**Kick-off: immersion heat exchanger for wet benches**

Builders of semiconductor wet benches need to heat or cool their chemical baths without putting anything in them that corrodes or sheds metal. We will make a U-shaped tube heat exchanger that hangs from the bench lid into the bath, with plant water running through it.

**Duty.** Move at least 3 kW at a mean difference of 40 K between water and bath. The plant gives 20 l/min, and we may use up 0.03 MPa of its pressure. The relief valve is set at 0.5 MPa for baths up to 60 °C. Some baths run at 160 °C, and their water is held to 0.1 MPa.

**Environment.** Hydrofluoric, sulphuric and hydrochloric acid, ammonia and peroxide. Customers bar metal and rubber parts throughout.

**Fit.**
- Existing lids have two 56 mm holes and are up to 10 mm thick. Most have the holes 300 mm apart, but we must serve 200 to 600 mm.
- At 300 mm spacing the room under the lid is 850 mm deep, 450 mm wide and 80 mm thick.
- The heating surface must not rest on the tank's floor or walls.
- The service lines are 3/4 inch PFA tube, 19 mm outside and 15.8 mm inside. A fitter must be able to connect and remake them with hand tools, and know when the joint is tight.
- Dry mass is to stay under 2.5 kg, because the lids are plastic and one person lifts the unit.

**Business.** We plan 1,000 a year. This is a premium product: reliability comes before cost, but fluoropolymer resin is dear and should not go to waste as swarf.

**Our shop.** We are fluoropolymer fabricators. Assembly is by hand in a small clean room. Shrinkage in our moulds is uncertain until a trial shot has been measured, so don't count on a new mould for a close fit to a machined part.

## Design

**How much surface, and how thin a wall**

The plastic wall decides the heat transfer. PFA conducts about 0.2 W/(m K). I assume 90 W/(m² K) for the water and bath films together.

One option is the service tube itself, with its 1.6 mm wall. The wall passes 0.2 / 0.0016 = 125 W/(m² K), so the whole path gives about 52. Then 3 kW at 40 K needs 1.4 m², or 24 m of tube, which weighs about 4.5 kg. That breaks the 2.5 kg limit.

A tube of 3.2 mm with a 0.3 mm wall passes 667 W/(m² K) through the wall and about 80 overall, so 0.95 m² is enough. At 0.5 MPa its hoop stress is 0.5 × 2.9 / (2 × 0.3) = 2.4 MPa. I set 4 MPa as the working limit for hoop stress in PFA, to keep creep slow.

**Ninety-one tubes through a 56 mm hole**

The tubes gather in a hexagon at 3.8 mm pitch. Their mean length below the headers is about 1,360 mm, which suits the depth of the tank.

- Four rings round a centre tube make 61 tubes and 0.83 m², which is too little.
- Six rings make 127 tubes. Their holes span 48.9 mm, and with a 3.9 mm wall on each side the connector no longer passes the lid.
- Five rings make 91 tubes and 91 × π × 0.0032 × 1.36 = 1.24 m² on the outside, or 1.0 m² inside the bores. The holes span 41.3 mm, inside a 42.2 mm chamber.

All tubes run in parallel, so 20 l/min flows at only 0.7 m/s in each.

**Keeping the bath between the tubes**

At the header the gaps between tubes are only 0.6 mm. Five PTFE plates spread the bundle: one at the apex, and two on each leg. The clear gap grows to about 2.4 mm at the leg plates and 4 mm at the apex. The tightest bend, on the innermost tube, has a radius of 42 mm, or 13 tube diameters.

The plates are 60 mm high and 104, 128 and 190 mm long. They reach past the tubes on every side, so the plates touch the tank first. The apex plate keeps the lowest tube 40 mm off the floor.

Tubes cross the bend plates 31° from square, so those plates have slots of 6.2 × 3.4 mm. A round hole wide enough for that slant would leave almost no web between rows 4.8 mm apart.

PTFE can't be welded to the tubes, so the plates hold by friction. The six corner tubes pass through 3.1 mm H9 holes, 0.02 to 0.15 mm tight. I estimate a grip of roughly 7 N when new, against a plate weight below 1 N.

Moulded plates would need three moulds. Drilling and milling sheet needs none.

**Sealing 182 tube ends without rubber**

Separate fittings don't fit at this pitch, so the ends are fused. Each PFA header has a 28 mm thick wall with 91 holes of 3.3 mm. The tubes stand 2 mm proud of the inner face, and radiant heat melts them down over pins that keep the bores open. The proud length holds 5.5 mm³, and the clearance has a section of 0.51 mm². If half of the melt runs in, it fills about 5 mm. The rest of the hole keeps the tube's sway off the weld.

The headers are turned and drilled from bar, since a solid 28 mm thick would void in a mould. The drill goes 8.5 diameters deep, from the side where the tubes enter.

The connector body is a separate piece, which leaves the fused face open for a leak test. It is then butt-welded to the header 26 mm above that face. Turned from bar, a body would start at about 515 g and finish near 105 g. It is therefore moulded in PFA, with one core for the funnel and one for all the seal faces.

**Clamping the lid**

The connector goes up through the hole until a 64 mm shoulder meets the lid. A 55.5 mm register centres it. A PTFE collar on an M55 × 2 thread clamps from above. With a 10 mm lid, 13 mm of thread is engaged. The collar's 38 mm bore passes over the 37 mm union nut, so the port can stay assembled. Header and collar are both machined, so this thread doesn't depend on mould shrinkage.

**A service joint that tells when it is tight**

Welding the service tubes on would rule out remaking the joint. Instead, a moulded PFA sleeve is pressed into the flared end of the tube. Its tail, 1.3 mm thick, enters a 1.2 mm groove in the body and seals there, and a cone seals beside it. The M30 × 2 union nut pinches the tube wall against the sleeve's tip, and the body's flare pinches it behind the bulge. Both gaps are 1.05 mm, for a wall that stretches to 1.2 mm at the bulge.

Hand feel is a poor guide in soft plastic, so an ETFE gauge ring sits below the nut. Two tabs click into notches in the nut's rim when the pinch is full. From there 0.6 mm of travel remains to take up creep, before the ring stops the nut. Flats of 30 mm on the neck take a spanner that holds the connector against either nut.

**Putting it together**

1. Stand the five plates and both headers in a curved fixture.
2. Thread the tubes one at a time, behind a pointed pilot.
3. Fuse the ends, then check for leaks and closed bores.
4. Butt-weld the bodies on, then pressure-test, flush and dry.
5. Screw on the collars and snap on the gauge rings.
6. Lay in the seal sleeves and run the union nuts on loosely.

**Check against the brief**

- **3 kW at 40 K:** to be tested. At 80 W/(m² K), 1.24 m² gives 4.0 kW, but the films are assumed.
- **Pressure drop under 0.03 MPa:** met by calculation. The tubes take about 0.006 MPa. Four velocity heads at the 15.8 mm ports add 0.006.
- **0.5 MPa at 60 °C:** to be tested. Hoop stress averages about 2.8 MPa at the funnel's wide end, with an estimated peak of 3.2 MPa. At the spanner flats, a bore of 24.4 mm would leave a 2.8 mm wall and an estimated 4.3 MPa from local bending, over my limit for hoop stress. The bore there is therefore 23.2 mm and the wall 3.4 mm. The stress falls faster than the wall grows, so the estimate is at most 4.3 × 2.8 / 3.4 = 3.5 MPa. The first units get a pressure test at 1.5 times the rating. That test is too short to show creep, so before release a long hold at 0.5 MPa and 60 °C must show that creep there stays slow.
- **0.1 MPa at 160 °C:** missed until the outlet line is sized for steam, and creep is to be tested. Tube stress is 0.1 × 2.9 / 0.6 = 0.5 MPa. In a bath over 100 °C the water outlet must never be shut, because trapped water would boil. At 160 °C its steam would reach about 0.5 MPa, so the outlet line of such a bath must have no shut-off at all and end at a vented drain. How much steam the bundle makes when the flow stops, and what bore and length of line carry it off below 0.1 MPa, have to be worked out. The model doesn't have that line.
- **Chemicals, no metal or rubber:** met. Every piece is PFA, PTFE or ETFE. But HF and HCl permeate thin PFA, so how much of them reaches the plant water through the 0.3 mm walls has to be measured before release.
- **56 mm hole, lid to 10 mm:** met. The joint has no gasket or lock, so it isn't vapour-tight and may need retightening as the PTFE creeps. That stays open: it needs a PTFE gasket under the lid and a lock on the collar, and neither is in the model yet.
- **Spacing 200 to 600 mm:** to be tested. The bundle is laid out for 300 mm and has to flex to the rest.
- **Room under the lid:** met, at 740 × 388 × 64 mm in a room of 850 × 450 × 80 mm.
- **Surface off floor and walls:** met as laid out. Sag in a hot bath, and the plates' grip after creep, are to be tested.
- **19 × 15.8 mm service tube:** the sleeve's bore is 15.8 mm. The seal, the clicks and remaking are to be tested. Hand tools to flare the tube, press in the sleeve and turn the ribbed nut have still to be specified.
- **Under 2.5 kg:** met, at 2.01 kg.
- **Little resin lost as swarf:** missed on the machined pieces. Each header starts as about 370 g of bar and ends near 150 g, because the thick tube sheet can't be moulded sound. The collars, turned from tube, also lose resin as swarf. The chips must be sorted and sold for reprocessing, which recovers only part of the resin's price.
- **1,000 a year:** not costed. That is 91,000 tubes to thread by hand, and a timed trial must show whether the clean room can keep up. The moulds need a trial shot, but no moulded thread or seat mates with a machined one.

Two more problems remain open. The unfilled part of the header holes is a fine crevice of about 1 ml per header, open to the acid and hard to rinse. That acid can burn whoever handles the unit later, so the manual calls for a soak, cold and off the lid, in a polypropylene tank of 750 × 120 mm inside with water 850 mm deep. At any spacing the unit reaches at most 785 mm below the headers, which are 54 mm high, so the water covers them. The soak time must be found by test before release. Lifting the unit into that tank, and any work on it afterwards, still calls for acid-proof gloves. A leaking tube also lets plant water into the acid, and means replacing the whole fused bundle. The bench therefore needs a leak alarm, which we have yet to specify, and customers must be asked whether they accept a bundle that can't be repaired.

design.py (build123d, millimetres) builds the pieces and their assembly, and ends with product, the parts list, where each made piece names the folder of its shop programs. Its other words: bodies: what moves as one, the first standing still; joins: how the copies of a body hold; joints: a tree, each at 0 in the pose drawn; flexible: thin and springy; stops: copies that meet at the end of a range; followers: pushed along until they touch; order: each copy with the way it comes from, and how far; show: about six seconds of the product at work; stands: false if it is held, hung or bolted down; mounted: what a wall, door or bench holds; pushed: stays until it is moved on; bends: pressed aside as the other moves; in_place: wound, tied or threaded where it sits; yearly: how many are made in a year; spec: the ratings, loads, sizes and flows of such a product; tolerances: datums, sizes and fits that matter, by piece.

FILE: design.py
"""U-shaped PFA immersion heat exchanger: 91 tubes, 1.0 m2, 0.5 MPa, ports for 3/4 inch tube."""
from collections import namedtuple
from math import cos, radians, sin, tan

from build123d import *


RATED_BAR = 5  # to 60 C, falling to 1 bar at 160 C; in a bath over 100 C the water's outlet is never shut
DRAFT_ANGLE = 0.6
DRAFT = tan(radians(DRAFT_ANGLE))

# Bundle: a hexagon of tubes in level rows; row A is the middle one, B to F lie both above and below it
TUBE_D, TUBE_WALL = 3.2, 0.3  # sized to 0.05 either way
ROWS = "ABCDEF"
RINGS = len(ROWS) - 1
# Each length of tube is a (row, place); places count from the inside of the U
ALL_TUBES = [(row, place) for row in range(RINGS + 1) for place in range(1, 2 * RINGS + 2 - row)]
PORT_SPACING = 300
STRAIGHT = 4  # to each side of a spacer
WIDEST_BEND = 2000

# Stations of one leg: middle of the bundle, its heading from -x, the plate's turn from y, pitch in and between rows
Station = namedtuple("Station", "x y heading turn pitch rise")
PACKED = 3.8  # leaves a web between the header's drilled holes
ROW_RISE = 4.8
HEADER = Station(0, PORT_SPACING / 2, 0, 0, PACKED, PACKED * sin(radians(60)))
LEG = Station(-311, 143, 6, 14, 5.8, ROW_RISE)
BEND = Station(-488, 111, 17, 48, 7.7, ROW_RISE)
APEX = Station(-625, 0, 90, 90, 10.7, ROW_RISE)
# Two bends join one station to the next; their tangents are these shares of the chord
SPANS = [(HEADER, LEG, 0.27, 0.2), (LEG, BEND, 0.27, 0.2), (BEND, APEX, 0.345, 0.19)]

# Spacers
SPACER_H, SPACER_T, SPACER_CORNER, EDGE_BREAK = 60, 4, 1, 0.2
LEG_L, BEND_L, APEX_L = 104, 128, 190
LEG_HOLE, APEX_HOLE = 3.9, 3.4
BEND_SLOT = (6.2, 3.4)  # the tubes cross this plate aslant
# The six corner tubes are drawn through tight holes, whose friction keeps each plate where it is set
GRIP_HOLE = 3.1
CORNER_TUBES = [(0, 1), (0, 2 * RINGS + 1), (RINGS, 1), (RINGS, RINGS + 1)]
FREE_TUBES = [tube for tube in ALL_TUBES if tube not in CORNER_TUBES]

# Header sleeve; here and below, every _Z is measured along the connector's axis from the header's nose
PANEL_HOLE, PANEL_T = 56, 10
BARREL_D = PANEL_HOLE + 8
NOSE_D, NOSE_Z, SHOULDER_Z, BARREL_ROUND = 46, 18, 20, 6
REGISTER_D, REGISTER_Z = PANEL_HOLE - 0.5, 23  # centres in the panel hole
PANEL_THREAD, PITCH, THREAD_Z, THREAD_END_Z, UNDERCUT_D = 55, 2, 27, 47, 52.4  # M55 x 2
FACE_Z, HEADER_HOLE, LEAD_IN_D, LEAD_IN_ANGLE = 28, 3.3, 3.6, 60  # the tube sheet, from nose to face
STAND_OUT = 2  # of each tube's end, drawn unmelted: it runs down and fills its hole's clearance over 3 deep
STUB_D, WELD_Z = 50, 54  # the butt weld to the body, far from the tube sheet, drawn before its upset of 1 mm
WALL = 3.9
CHAMBER_D = STUB_D - 2 * WALL

# Body
FUNNEL_Z, NECK_Z = 58, 78
NECK_D = 34
FLATS_AF, FLATS_Z, FLATS_L, FLATS_BORE = 30, 103, 14, 23.2  # a spanner holds the body here against either nut
PORT_THREAD, PORT_THREAD_Z, THREAD_LEAD = 30, 157, 1.25  # M30 x 2
SEAT_D, BARB_D, SEAT_Z = 30.1, 31, 119  # the gauge ring snaps in behind the barb
KEY_W, KEY_H = 23.6, 2.3  # keeps the gauge ring from turning
WEB_Z, GROOVE_Z, LIP_Z, MOUTH_Z = 149, 151.5, 156, 176
LIP_D, GROOVE_D, PORT_BORE, LAND = 20, 22.4, 22.7, 0.5

# Seal sleeve, for 3/4 inch PFA service tube 19 x 15.8: the fitter presses it into the tube's flared end
SERVICE_OD, SERVICE_ID = 19, 15.8
WAIST_D, BULGE_D, BACK_ANGLE, TIP_ANGLE = 19.6, 22, radians(15), radians(30)
TAIL_Z, TUBE_STOP_Z, BULGE_Z = 152, 162, 178
CONE_H = 1
GATE_FLAT_R, GATE_FLAT_L = 10.7, 2  # a flat under the tube stop sinks the gate's scar clear of the port's bore
GRIP = 0.1  # interference of the sleeve's tail with each wall of the body's groove, on the diameter
# The tube's wall, stretched to about 1.3, is pinched twice: by the body on the back cone, by the nut on the tip's cone
PINCH = 1.05
SLEEVE_OUT = 3.8  # as shipped it lies loose under the nut, its tail at the mouth of the groove

# Gauge ring: two tabs, each on a bridge that springs down into a window
RING_D, RING_H, BRIDGE_T = 35.5, 5, 1.4
RING_BORE, HOOK_D, HOOK_H, WINDOW_W = 31.2, 30.3, 2, 24
TAB_R, TAB_W, TAB_H, TAB_FOOT, TAB_TOP = 16.7, 0.9, 0.6, 1.8, 0.6

# Union nut: the pinch is full when its rim meets the tabs; their height is left to take up creep before the stop
NUT_D, NUT_L, NUT_ROUND = RING_D, 60, 5
NUT_BORE, NUT_SEAT_D, NUT_FILLET = SERVICE_OD + 0.6, 22.6, 2
SKIRT_BORE, SKIRT_L = 30.4, 36  # a plain skirt, which leaves seven turns of thread engaged
RIM_H, NOTCH_R, NOTCH_W, NOTCH_H = 1.5, 16.3, 2.6, 0.8  # the gauge ring's tabs click into the rim's notches
RIBS, RIB_D, RIB_W, RIB_L = 12, 37, 2, 42  # grip for the hand and the fitting's ribbed spanner
NUT_LOOSE = 4 * PITCH  # as shipped
NUT_STOP_Z = SEAT_Z + RING_H
NUT_Z = NUT_STOP_Z + NUT_LOOSE

# Collar: the panel nut, which clamps the panel against the header's shoulder
COLLAR_CONE_Z, COLLAR_END_Z, COLLAR_END_D = 83, 92, 50
COLLAR_BORE = 38  # passes over the union nut
RECESS_D, RECESS_Z = PANEL_HOLE, REGISTER_Z + 1  # clears the register
RELIEF_D, RELIEF_Z, COLLAR_ROOM_Z, COLLAR_LIP_Z = 55.4, 49, 59, 80  # room for the weld's bead and the funnel
PIN_HOLES, PIN_D, PIN_DEPTH, PIN_CIRCLE = 4, 4, 7, 45.5  # in the end face, for a pin spanner
SEAM = 0.3


def tube_name(row, place):
    return f"Tube {ROWS[row]}{place}"


def hole(station, row, place):
    """Where a tube crosses a station: outward and upward of the bundle's middle."""
    return (place - 1 - RINGS + row / 2) * station.pitch, row * station.rise


def hole_field(station, tubes=ALL_TUBES):
    upper = [hole(station, *tube) for tube in tubes]
    return upper + [(out, -up) for out, up in upper if up]


def crossing(station, row, place):
    """Point and direction of a tube at a station."""
    out, up = hole(station, row, place)
    point = Vector(station.x, station.y, up) + Vector(0, out).rotate(Axis.Z, station.turn)
    return point, Vector(-1, 0).rotate(Axis.Z, station.heading)


Bend = namedtuple("Bend", "start end way_in way_out radius")


def tube_route(row, place):
    """A tube's first end, its bends, and its last end."""
    first = crossing(HEADER, row, place)[0] + Vector(FACE_Z + STAND_OUT, 0)
    corners, tangents = [first], []
    for before, after, lead, trail in SPANS:
        (a, way_a), (b, way_b) = crossing(before, row, place), crossing(after, row, place)
        chord = (b - a).length
        corners += [a + way_a * lead * chord, b - way_b * trail * chord]
        tangents += [lead * chord - STRAIGHT, trail * chord - STRAIGHT]
    corners += [Vector(p.X, -p.Y, p.Z) for p in reversed(corners)]
    bends = []
    for a, corner, b, tangent in zip(corners, corners[1:], corners[2:], tangents + tangents[::-1]):
        way_in, way_out = (corner - a).normalized(), (b - corner).normalized()
        half = tan(radians(way_in.get_angle(way_out) / 2))
        radius = min(int(tangent / half), WIDEST_BEND)
        bends.append(Bend(corner - way_in * radius * half, corner + way_out * radius * half, way_in, way_out, radius))
    return first, bends, corners[-1]


def make_tube(row, place):
    first, bends, last = tube_route(row, place)
    with BuildPart() as tube:
        with BuildLine() as path:
            at = first
            for bend in bends:
                Line(at, bend.start)
                TangentArc(bend.start, bend.end, tangent=bend.way_in)
                at = bend.end
            Line(at, last)
        with BuildSketch(Plane(first, x_dir=(0, 0, 1), z_dir=bends[0].way_in)):
            Circle(TUBE_D / 2)
            Circle(TUBE_D / 2 - TUBE_WALL, mode=Mode.SUBTRACT)
        sweep(path=path.wire())
    return tube.part


def skew(station):
    """How far from square the tubes cross a plate."""
    return station.heading - station.turn


def spacer(station, length, holes):
    with BuildPart() as plate:
        with BuildSketch(Plane.XY.offset(-SPACER_T / 2)):
            RectangleRounded(length, SPACER_H, SPACER_CORNER)
            add(holes, mode=Mode.SUBTRACT)
        extrude(amount=SPACER_T)
        with Locations(hole_field(station, CORNER_TUBES)), Locations(Rot(Y=skew(station))):
            Hole(GRIP_HOLE / 2)
    return plate.part


def make_leg_spacer():
    with BuildSketch() as holes, Locations(hole_field(LEG, FREE_TUBES)):
        Circle(LEG_HOLE / 2)
    return spacer(LEG, LEG_L, holes.sketch)


def make_bend_spacer():
    with BuildSketch() as holes, Locations(hole_field(BEND, FREE_TUBES)):
        SlotOverall(*BEND_SLOT)
    return spacer(BEND, BEND_L, holes.sketch)


def make_apex_spacer():
    with BuildSketch() as holes, Locations(hole_field(APEX, FREE_TUBES)):
        Circle(APEX_HOLE / 2)
    return spacer(APEX, APEX_L, holes.sketch)


def corner_at(sketch, r, z):
    return sketch.vertices().sort_by_distance((r, z, 0))[0]


def make_header_sleeve():
    panel, stub = PANEL_THREAD / 2, STUB_D / 2
    with BuildPart() as header:
        with BuildSketch(Plane.XZ) as section:
            Polygon((0, 0), (NOSE_D / 2, 0), (BARREL_D / 2, NOSE_Z), (BARREL_D / 2, SHOULDER_Z),
                    (REGISTER_D / 2, SHOULDER_Z), (REGISTER_D / 2, REGISTER_Z), (UNDERCUT_D / 2, REGISTER_Z),
                    (UNDERCUT_D / 2, THREAD_Z), (panel, THREAD_Z), (panel, THREAD_END_Z),
                    (stub, THREAD_END_Z + panel - stub), (stub, WELD_Z), (CHAMBER_D / 2, WELD_Z),
                    (CHAMBER_D / 2, FACE_Z), (0, FACE_Z), align=None)
            fillet(corner_at(section, BARREL_D / 2, NOSE_Z), BARREL_ROUND)
            for corner in (BARREL_D / 2, SHOULDER_Z), (REGISTER_D / 2, REGISTER_Z):
                chamfer(corner_at(section, *corner), SEAM)
        revolve(axis=Axis.Z)
        with Locations(Rot(X=180)), Locations(hole_field(HEADER)):
            CounterSinkHole(HEADER_HOLE / 2, LEAD_IN_D / 2, FACE_Z, LEAD_IN_ANGLE)
    return header.part


def body_outside():
    """The connector body without its bores."""
    stub, port = STUB_D / 2, PORT_THREAD / 2
    with BuildPart() as outside:
        with BuildSketch(Plane.XZ):
            Polygon((0, WELD_Z), (stub, WELD_Z), (stub, FUNNEL_Z), (NECK_D / 2, NECK_Z), (NECK_D / 2, SEAT_Z),
                    (SEAT_D / 2, SEAT_Z), (SEAT_D / 2, SEAT_Z + KEY_H), (BARB_D / 2, SEAT_Z + KEY_H),
                    (port, NUT_STOP_Z), (port, MOUTH_Z - THREAD_LEAD), (port - THREAD_LEAD, MOUTH_Z),
                    (0, MOUTH_Z), align=None)
        revolve(axis=Axis.Z)
        with BuildSketch(Plane.XY.offset(FLATS_Z)):
            Circle(stub)
            Rectangle(BARREL_D, FLATS_AF, mode=Mode.SUBTRACT)
        extrude(amount=FLATS_L, mode=Mode.SUBTRACT)
        with BuildSketch(Plane.XY.offset(SEAT_Z)):
            Circle(NECK_D / 2)
            Rectangle(KEY_W, BARREL_D, mode=Mode.INTERSECT)
        extrude(amount=KEY_H)
    return outside.part


def body_funnel():
    """The room from the weld to the port's throat, which narrows under the flats"""
    chamber, neck, port = CHAMBER_D / 2, NECK_D / 2 - WALL, PORT_THREAD / 2 - WALL
    knee, waist = FUNNEL_Z - 1, NECK_Z - 1
    with BuildPart() as funnel:
        with BuildSketch(Plane.XZ):
            Polygon((0, WELD_Z), (chamber, WELD_Z), (chamber - (knee - WELD_Z) * DRAFT, knee),
                    (neck, waist), (FLATS_BORE / 2, FLATS_Z), (FLATS_BORE / 2 - (NUT_STOP_Z - FLATS_Z) * DRAFT, NUT_STOP_Z),
                    (port, WEB_Z), (SERVICE_ID / 2, WEB_Z + CONE_H), (0, WEB_Z + CONE_H), align=None)
        revolve(axis=Axis.Z)
    return funnel.part


def back_cone_z(r, gap=0):
    """Where the seal sleeve's back cone, or a cone that gap outside it, has the radius r."""
    return MOUTH_Z - (BULGE_D / 2 - r) / tan(BACK_ANGLE) - gap / sin(BACK_ANGLE)


def tip_cone_z(r, gap=0):
    """The same for the cone of its tip."""
    return BULGE_Z + (BULGE_D / 2 - r) / tan(TIP_ANGLE) + gap / sin(TIP_ANGLE)


def body_port():
    """Throat, sealing lip, ring groove and the flare that pinches the service tube"""
    throat_z, lip = WEB_Z + CONE_H, LIP_D / 2
    throat, bore = SERVICE_ID / 2 + (LIP_Z - throat_z) * DRAFT, PORT_BORE / 2 + (MOUTH_Z - LIP_Z) * DRAFT
    with BuildPart() as port:
        with BuildSketch(Plane.XZ):
            Polygon((0, throat_z), (SERVICE_ID / 2, throat_z), (throat, LIP_Z - (lip - LAND - throat)),
                    (lip - LAND, LIP_Z), (lip, LIP_Z), (lip, GROOVE_Z), (GROOVE_D / 2, GROOVE_Z),
                    (GROOVE_D / 2, LIP_Z), (PORT_BORE / 2, LIP_Z + CONE_H), (bore, back_cone_z(bore, PINCH)),
                    (BULGE_D / 2 + PINCH / cos(BACK_ANGLE), MOUTH_Z), (0, MOUTH_Z), align=None)
        revolve(axis=Axis.Z)
    return port.part


def make_connector_body():
    outside, funnel, port = body_outside(), body_funnel(), body_port()
    with BuildPart() as body:
        add(outside)
        add([funnel, port], mode=Mode.SUBTRACT)
    return body.part


def make_seal_sleeve():
    bore, lip, tail, rim = SERVICE_ID / 2, LIP_D / 2, (LIP_D - GRIP) / 2, (GROOVE_D + GRIP) / 2
    cone_z, tip_z = LIP_Z - CONE_H, tip_cone_z(bore + LAND)
    with BuildPart() as sleeve:
        with BuildSketch(Plane.XZ.shift_origin((0, 0, -TUBE_STOP_Z))) as section:
            Polygon((bore, tip_z), (bore + (tip_z - cone_z) * DRAFT, cone_z), (lip - LAND - CONE_H, cone_z),
                    (lip - LAND, LIP_Z), (tail, LIP_Z), (tail, TAIL_Z), (rim, TAIL_Z), (rim, LIP_Z),
                    (rim + (TUBE_STOP_Z - LIP_Z) * DRAFT, TUBE_STOP_Z), (WAIST_D / 2, TUBE_STOP_Z),
                    (WAIST_D / 2, back_cone_z(WAIST_D / 2)), (BULGE_D / 2, MOUTH_Z), (BULGE_D / 2, BULGE_Z),
                    (bore + LAND, tip_z), align=None)
            chamfer([corner_at(section, r, TAIL_Z) for r in (tail, rim)], SEAM)
        revolve(axis=Axis.Z)
        with BuildSketch(), Locations((0, GATE_FLAT_R)):
            Rectangle(PORT_BORE, WALL, align=(Align.CENTER, Align.MIN))
        extrude(amount=-GATE_FLAT_L, mode=Mode.SUBTRACT)
    return sleeve.part


def make_gauge_ring():
    with BuildPart() as ring:
        Cone(NECK_D / 2, RING_D / 2, RING_H, align=(Align.CENTER, Align.CENTER, Align.MIN))
        with BuildSketch():
            Rectangle(WINDOW_W, BARREL_D)
        extrude(amount=RING_H - BRIDGE_T, taper=DRAFT_ANGLE, mode=Mode.SUBTRACT)
        with Locations((0, 0, RING_H)):
            CounterBoreHole(HOOK_D / 2, RING_BORE / 2, RING_H - HOOK_H)
        with BuildSketch(Plane.XZ.offset(TAB_R)):
            Polygon((-TAB_FOOT / 2, RING_H), (TAB_FOOT / 2, RING_H), (TAB_TOP / 2, RING_H + TAB_H),
                    (-TAB_TOP / 2, RING_H + TAB_H), align=None)
        mirror(extrude(amount=TAB_W), Plane.XZ)
    return ring.part


def nut_seat(d):
    """A point of the union nut's conical seat: its radius, and its height over the nut's rim."""
    return d / 2, tip_cone_z(d / 2, PINCH) - NUT_STOP_Z - TAB_H


def nut_room():
    """Skirt, thread and conical seat of the union nut"""
    port, skirt, (_, end), (_, top) = PORT_THREAD / 2, SKIRT_BORE / 2, nut_seat(NUT_SEAT_D), nut_seat(NUT_BORE)
    with BuildPart() as room:
        with BuildSketch(Plane.XZ) as section:
            Polygon((0, 0), (skirt + SKIRT_L * DRAFT, 0), (skirt, SKIRT_L), (port, SKIRT_L), (port, end),
                    nut_seat(NUT_SEAT_D), nut_seat(NUT_BORE), (0, top), align=None)
            fillet(corner_at(section, port, end), NUT_FILLET)
        revolve(axis=Axis.Z)
    return room.part


def make_union_nut():
    room, top = nut_room(), NUT_D / 2 - (NUT_L - RIM_H) * DRAFT
    with BuildPart() as nut:
        with BuildSketch(Plane.XZ) as section:
            Polygon((NUT_BORE / 2, 0), (NUT_D / 2, 0), (NUT_D / 2, RIM_H), (top, NUT_L),
                    (NUT_BORE / 2 + SEAM, NUT_L), nut_seat(NUT_BORE), align=None)
            fillet(corner_at(section, top, NUT_L), NUT_ROUND)
        revolve(axis=Axis.Z)
        with BuildSketch(Plane.XY.offset(RIM_H)), PolarLocations(RIB_D / 2, RIBS):
            RectangleRounded((RIB_D - PORT_THREAD) / 2, RIB_W, RIB_W / 3, align=(Align.MAX, Align.CENTER))
        extrude(amount=RIB_L, taper=DRAFT_ANGLE)
        with BuildSketch(), PolarLocations(NOTCH_R, RIBS):
            Rectangle(NOTCH_W, NOTCH_W, align=(Align.MIN, Align.CENTER))
        extrude(amount=NOTCH_H, mode=Mode.SUBTRACT)
        add(room, mode=Mode.SUBTRACT)
    return nut.part


def make_collar():
    with BuildPart() as collar:
        with BuildSketch(Plane.XZ.shift_origin((0, 0, -SHOULDER_Z))) as section:
            Polygon((RECESS_D / 2, SHOULDER_Z), (BARREL_D / 2, SHOULDER_Z), (BARREL_D / 2, COLLAR_CONE_Z),
                    (COLLAR_END_D / 2, COLLAR_END_Z), (COLLAR_BORE / 2, COLLAR_END_Z), (COLLAR_BORE / 2, COLLAR_LIP_Z),
                    (PANEL_THREAD / 2 - PITCH / 2, COLLAR_ROOM_Z), (RELIEF_D / 2, COLLAR_ROOM_Z), (RELIEF_D / 2, RELIEF_Z),
                    (PANEL_THREAD / 2, RELIEF_Z), (PANEL_THREAD / 2, RECESS_Z), (RECESS_D / 2, RECESS_Z), align=None)
            fillet(corner_at(section, BARREL_D / 2, COLLAR_CONE_Z), BARREL_ROUND)
            chamfer(corner_at(section, BARREL_D / 2, SHOULDER_Z), SEAM)
        revolve(axis=Axis.Z)
        with Locations((0, 0, COLLAR_END_Z - SHOULDER_Z)), PolarLocations(PIN_CIRCLE / 2, PIN_HOLES):
            Hole(PIN_D / 2, PIN_DEPTH)
    return collar.part


AXIS_H = BARREL_D / 2
MIDDLE = Location((0, 0, AXIS_H))
ABOVE_AND_BELOW = [MIDDLE, MIDDLE * Rot(X=180)]
SIDES = {1: 1, 2: -1}


def on_legs(station):
    return [side * Location((station.x, station.y), station.turn + 90) * Rot(X=90) for side in ABOVE_AND_BELOW]


def port_point(n, z):
    return [z, SIDES[n] * PORT_SPACING / 2, AXIS_H]


def on_ports(z):
    return [Pos(*port_point(n, z)) * Plane.YZ.location for n in SIDES]


if __name__ == "__main__":
    tubes = {tube: make_tube(*tube) for tube in ALL_TUBES}
    apex_spacer, bend_spacer, leg_spacer = make_apex_spacer(), make_bend_spacer(), make_leg_spacer()
    header_sleeve, connector_body, collar = make_header_sleeve(), make_connector_body(), make_collar()
    seal_sleeve, gauge_ring, union_nut = make_seal_sleeve(), make_gauge_ring(), make_union_nut()
    assembly = Compound(children=[
        on_legs(APEX)[0] * apex_spacer,  # Apex spacer-1
        *[place * bend_spacer for place in on_legs(BEND)],  # Bend spacer
        *[place * leg_spacer for place in on_legs(LEG)],  # Leg spacer
        *[place * header_sleeve for place in on_ports(0)],  # Header sleeve
        *[place * connector_body for place in on_ports(0)],  # Connector body
        *[place * collar for place in on_ports(SHOULDER_Z)],  # Collar
        *[place * gauge_ring for place in on_ports(SEAT_Z)],  # Gauge ring
        *[place * seal_sleeve for place in on_ports(TUBE_STOP_Z + SLEEVE_OUT)],  # Seal sleeve
        *[place * union_nut for place in on_ports(NUT_Z)],  # Union nut
        MIDDLE * tubes[0, 1],  # Tube A1-1
        MIDDLE * tubes[0, 2],  # Tube A2-1
        MIDDLE * tubes[0, 3],  # Tube A3-1
        MIDDLE * tubes[0, 4],  # Tube A4-1
        MIDDLE * tubes[0, 5],  # Tube A5-1
        MIDDLE * tubes[0, 6],  # Tube A6-1
        MIDDLE * tubes[0, 7],  # Tube A7-1
        MIDDLE * tubes[0, 8],  # Tube A8-1
        MIDDLE * tubes[0, 9],  # Tube A9-1
        MIDDLE * tubes[0, 10],  # Tube A10-1
        MIDDLE * tubes[0, 11],  # Tube A11-1
        *[place * tubes[1, 1] for place in ABOVE_AND_BELOW],  # Tube B1
        *[place * tubes[1, 2] for place in ABOVE_AND_BELOW],  # Tube B2
        *[place * tubes[1, 3] for place in ABOVE_AND_BELOW],  # Tube B3
        *[place * tubes[1, 4] for place in ABOVE_AND_BELOW],  # Tube B4
        *[place * tubes[1, 5] for place in ABOVE_AND_BELOW],  # Tube B5
        *[place * tubes[1, 6] for place in ABOVE_AND_BELOW],  # Tube B6
        *[place * tubes[1, 7] for place in ABOVE_AND_BELOW],  # Tube B7
        *[place * tubes[1, 8] for place in ABOVE_AND_BELOW],  # Tube B8
        *[place * tubes[1, 9] for place in ABOVE_AND_BELOW],  # Tube B9
        *[place * tubes[1, 10] for place in ABOVE_AND_BELOW],  # Tube B10
        *[place * tubes[2, 1] for place in ABOVE_AND_BELOW],  # Tube C1
        *[place * tubes[2, 2] for place in ABOVE_AND_BELOW],  # Tube C2
        *[place * tubes[2, 3] for place in ABOVE_AND_BELOW],  # Tube C3
        *[place * tubes[2, 4] for place in ABOVE_AND_BELOW],  # Tube C4
        *[place * tubes[2, 5] for place in ABOVE_AND_BELOW],  # Tube C5
        *[place * tubes[2, 6] for place in ABOVE_AND_BELOW],  # Tube C6
        *[place * tubes[2, 7] for place in ABOVE_AND_BELOW],  # Tube C7
        *[place * tubes[2, 8] for place in ABOVE_AND_BELOW],  # Tube C8
        *[place * tubes[2, 9] for place in ABOVE_AND_BELOW],  # Tube C9
        *[place * tubes[3, 1] for place in ABOVE_AND_BELOW],  # Tube D1
        *[place * tubes[3, 2] for place in ABOVE_AND_BELOW],  # Tube D2
        *[place * tubes[3, 3] for place in ABOVE_AND_BELOW],  # Tube D3
        *[place * tubes[3, 4] for place in ABOVE_AND_BELOW],  # Tube D4
        *[place * tubes[3, 5] for place in ABOVE_AND_BELOW],  # Tube D5
        *[place * tubes[3, 6] for place in ABOVE_AND_BELOW],  # Tube D6
        *[place * tubes[3, 7] for place in ABOVE_AND_BELOW],  # Tube D7
        *[place * tubes[3, 8] for place in ABOVE_AND_BELOW],  # Tube D8
        *[place * tubes[4, 1] for place in ABOVE_AND_BELOW],  # Tube E1
        *[place * tubes[4, 2] for place in ABOVE_AND_BELOW],  # Tube E2
        *[place * tubes[4, 3] for place in ABOVE_AND_BELOW],  # Tube E3
        *[place * tubes[4, 4] for place in ABOVE_AND_BELOW],  # Tube E4
        *[place * tubes[4, 5] for place in ABOVE_AND_BELOW],  # Tube E5
        *[place * tubes[4, 6] for place in ABOVE_AND_BELOW],  # Tube E6
        *[place * tubes[4, 7] for place in ABOVE_AND_BELOW],  # Tube E7
        *[place * tubes[5, 1] for place in ABOVE_AND_BELOW],  # Tube F1
        *[place * tubes[5, 2] for place in ABOVE_AND_BELOW],  # Tube F2
        *[place * tubes[5, 3] for place in ABOVE_AND_BELOW],  # Tube F3
        *[place * tubes[5, 4] for place in ABOVE_AND_BELOW],  # Tube F4
        *[place * tubes[5, 5] for place in ABOVE_AND_BELOW],  # Tube F5
        *[place * tubes[5, 6] for place in ABOVE_AND_BELOW],  # Tube F6
    ])


def thread(male, d, start, end):
    return {"male": male, "d": d, "pitch": PITCH, "from": [0, 0, start], "to": [0, 0, end]}


def turns(travel):
    return 360 * travel / PITCH


def screw(name, n, z, low, high):
    return {"name": f"{name} {n}", "type": "screw", "on": "bundle", "moves": f"{name} {n}", "at": port_point(n, z),
            "axis": [1, 0, 0], "pitch": PITCH, "range": [turns(low), turns(high)], "comes_out": True}


def both(piece):
    return [f"{piece}-{n}" for n in SIDES]


def tube_copies(tubes):
    return [f"{tube_name(row, place)}-{n}" for row, place in tubes for n in ((1, 2) if row else (1,))]


BODY_THREADS = [thread(True, PORT_THREAD, PORT_THREAD_Z, MOUTH_Z)]
NUT_THREADS = [thread(False, PORT_THREAD, SKIRT_L, int(nut_seat(NUT_SEAT_D)[1] - NUT_FILLET))]
NUT_OFF = MOUTH_Z - NUT_Z - SKIRT_L
SLEEVE_PLAY = PINCH / sin(TIP_ANGLE) - TAB_H + NUT_LOOSE - SLEEVE_OUT
TUBES = tube_copies(ALL_TUBES)
SPACERS = ["Apex spacer-1", *both("Bend spacer"), *both("Leg spacer")]
CENTRE_TUBE = f"{tube_name(0, RINGS + 1)}-1"
WHITE, MILKY, BLUISH = "#f4f2f5 plastic", "#e4e8f5 plastic", "#93a4d6 plastic"

product = {
    "name": "U-shaped PFA immersion heat exchanger",
    "yearly": 1000,
    "pieces": {
        "Apex spacer": {"folder": "apex_spacer", "material": "PTFE", "finish": WHITE},
        "Bend spacer": {"folder": "bend_spacer", "material": "PTFE", "finish": WHITE},
        "Leg spacer": {"folder": "leg_spacer", "material": "PTFE", "finish": WHITE},
        "Header sleeve": {"folder": "header_sleeve", "material": "PFA", "finish": WHITE,
                          "threads": [thread(True, PANEL_THREAD, THREAD_Z, THREAD_END_Z)]},
        "Connector body": {"folder": "connector_body", "material": "PFA", "finish": MILKY, "threads": BODY_THREADS},
        "Collar": {"folder": "collar", "material": "PTFE", "finish": WHITE,
                   "threads": [thread(False, PANEL_THREAD, RECESS_Z - SHOULDER_Z, RELIEF_Z - SHOULDER_Z)]},
        # Only the ring's two bridges are flexible; its skirt is the nut's rigid stop
        "Gauge ring": {"folder": "gauge_ring", "material": "ETFE", "finish": MILKY, "flexible": True},
        "Seal sleeve": {"folder": "seal_sleeve", "material": "PFA", "finish": MILKY},
        "Union nut": {"folder": "union_nut", "material": "PFA", "finish": MILKY, "threads": NUT_THREADS},
        **{tube_name(*tube): {"folder": tube_name(*tube).lower().replace(" ", "_"), "material": "PFA", "finish": BLUISH,
                              "flexible": True} for tube in ALL_TUBES},
    },
    # The tight holes are gauged, so that they grip the thinnest tube too
    "tolerances": {plate: {"features": [{"at": [*at, 0], "size": "H9"} for at in hole_field(station, CORNER_TUBES)]}
                   for plate, station in (("Apex spacer", APEX), ("Bend spacer", BEND), ("Leg spacer", LEG))},
    "bodies": {"bundle": [], **{f"collar {n}": [f"Collar-{n}"] for n in SIDES},
               **{f"nut {n}": [f"Union nut-{n}"] for n in SIDES}, **{f"sleeve {n}": [f"Seal sleeve-{n}"] for n in SIDES}},
    # A radiant heater fuses the tubes' ends to the header's face, over pins that keep the bores open
    "joins": [*[[tube, header, "weld"] for tube in TUBES for header in both("Header sleeve")],
              *[[tube, plate, "press"] for tube in tube_copies(CORNER_TUBES) for plate in SPACERS],
              # Once the face has passed its leak test, the body is butt-fused on by infrared, under the welder's thrust
              *[[f"{piece}-{n}", f"Connector body-{n}", how] for n in SIDES
                for piece, how in (("Header sleeve", "weld"), ("Gauge ring", "snap"))]],
    "joints": [*[screw("collar", n, SHOULDER_Z, 0, THREAD_END_Z - RECESS_Z) for n in SIDES],
               *[screw("nut", n, NUT_Z, -NUT_LOOSE, NUT_OFF) for n in SIDES],
               *[{"name": f"sleeve {n}", "type": "slide", "on": "bundle", "moves": f"sleeve {n}", "axis": [1, 0, 0],
                  "at": port_point(n, TUBE_STOP_Z), "range": [-SLEEVE_OUT, SLEEVE_PLAY]} for n in SIDES]],
    "stops": [{"joint": f"{joint} {n}", "at": at, "between": [f"{piece}-{n}", f"{other}-{n}"]} for n in SIDES
              for joint, at, piece, other in (("collar", 0, "Collar", "Header sleeve"),
                                              ("nut", turns(-NUT_LOOSE), "Union nut", "Gauge ring"),
                                              ("sleeve", -SLEEVE_OUT, "Seal sleeve", "Connector body"),
                                              ("sleeve", SLEEVE_PLAY, "Seal sleeve", "Union nut"))],
    "followers": [{"joint": f"sleeve {n}", "between": [f"Seal sleeve-{n}", f"Union nut-{n}"], "pushed": True} for n in SIDES],
    "bends": [[f"Gauge ring-{n}", f"Union nut-{n}"] for n in SIDES],
    # A fixture holds plates and headers; the tubes are threaded one at a time, behind a pointed pilot in the bore
    "order": [{"put": [*SPACERS, *both("Header sleeve")]},
              {"put": TUBES, "in_place": "threaded"},
              *[{"put": both(piece), "from": [1, 0, 0], "travel": travel} for piece, travel in (
                  ("Connector body", 20), ("Collar", 160), ("Gauge ring", 60), ("Seal sleeve", 30), ("Union nut", 55))]],
    "show": [{"move": {f"collar {n}": turns(PANEL_T) for n in SIDES}, "seconds": 1.5},
             {"move": {f"nut {n}": turns(NUT_OFF) for n in SIDES}, "seconds": 1.5},
             {"move": {f"nut {n}": turns(-NUT_LOOSE) for n in SIDES}, "seconds": 2},
             {"move": {f"{name} {n}": 0 for name in ("collar", "nut") for n in SIDES}, "seconds": 1}],
    "stands": False, "mounted": both("Header sleeve"),
    "spec": {
        "size": [None, None, BARREL_D], "grams": 2010,
        # Full pressure holds to 60 C only; the chemicals wet the outside, and water the inside
        "bar": RATED_BAR, "range_c": [0, 160], "meets": ["HF", "H2SO4", "HCl", "NH4OH", "H2O2"],
        "wetted": [*TUBES, *SPACERS, *both("Header sleeve"), *both("Connector body"), *both("Seal sleeve")],
        "mates": [[f"{piece}-{n}", face, port_point(n, z), [1, 0, 0]] for n in SIDES for piece, face, z in (
            ("Connector body", "sleeve fitting for PFA 19 x 15.8", MOUTH_Z),
            ("Header sleeve", f"panel hole {PANEL_HOLE}", SHOULDER_Z))],
        "flows": [{"of": "water", "bar": RATED_BAR, "in": port_point(1, BULGE_Z), "out": port_point(2, BULGE_Z),
                   "bore": TUBE_D - 2 * TUBE_WALL}],
        "loads": [{"in": copy, "bar": RATED_BAR} for copy in (*both("Header sleeve"), *both("Connector body"), CENTRE_TUBE)],
    },
}
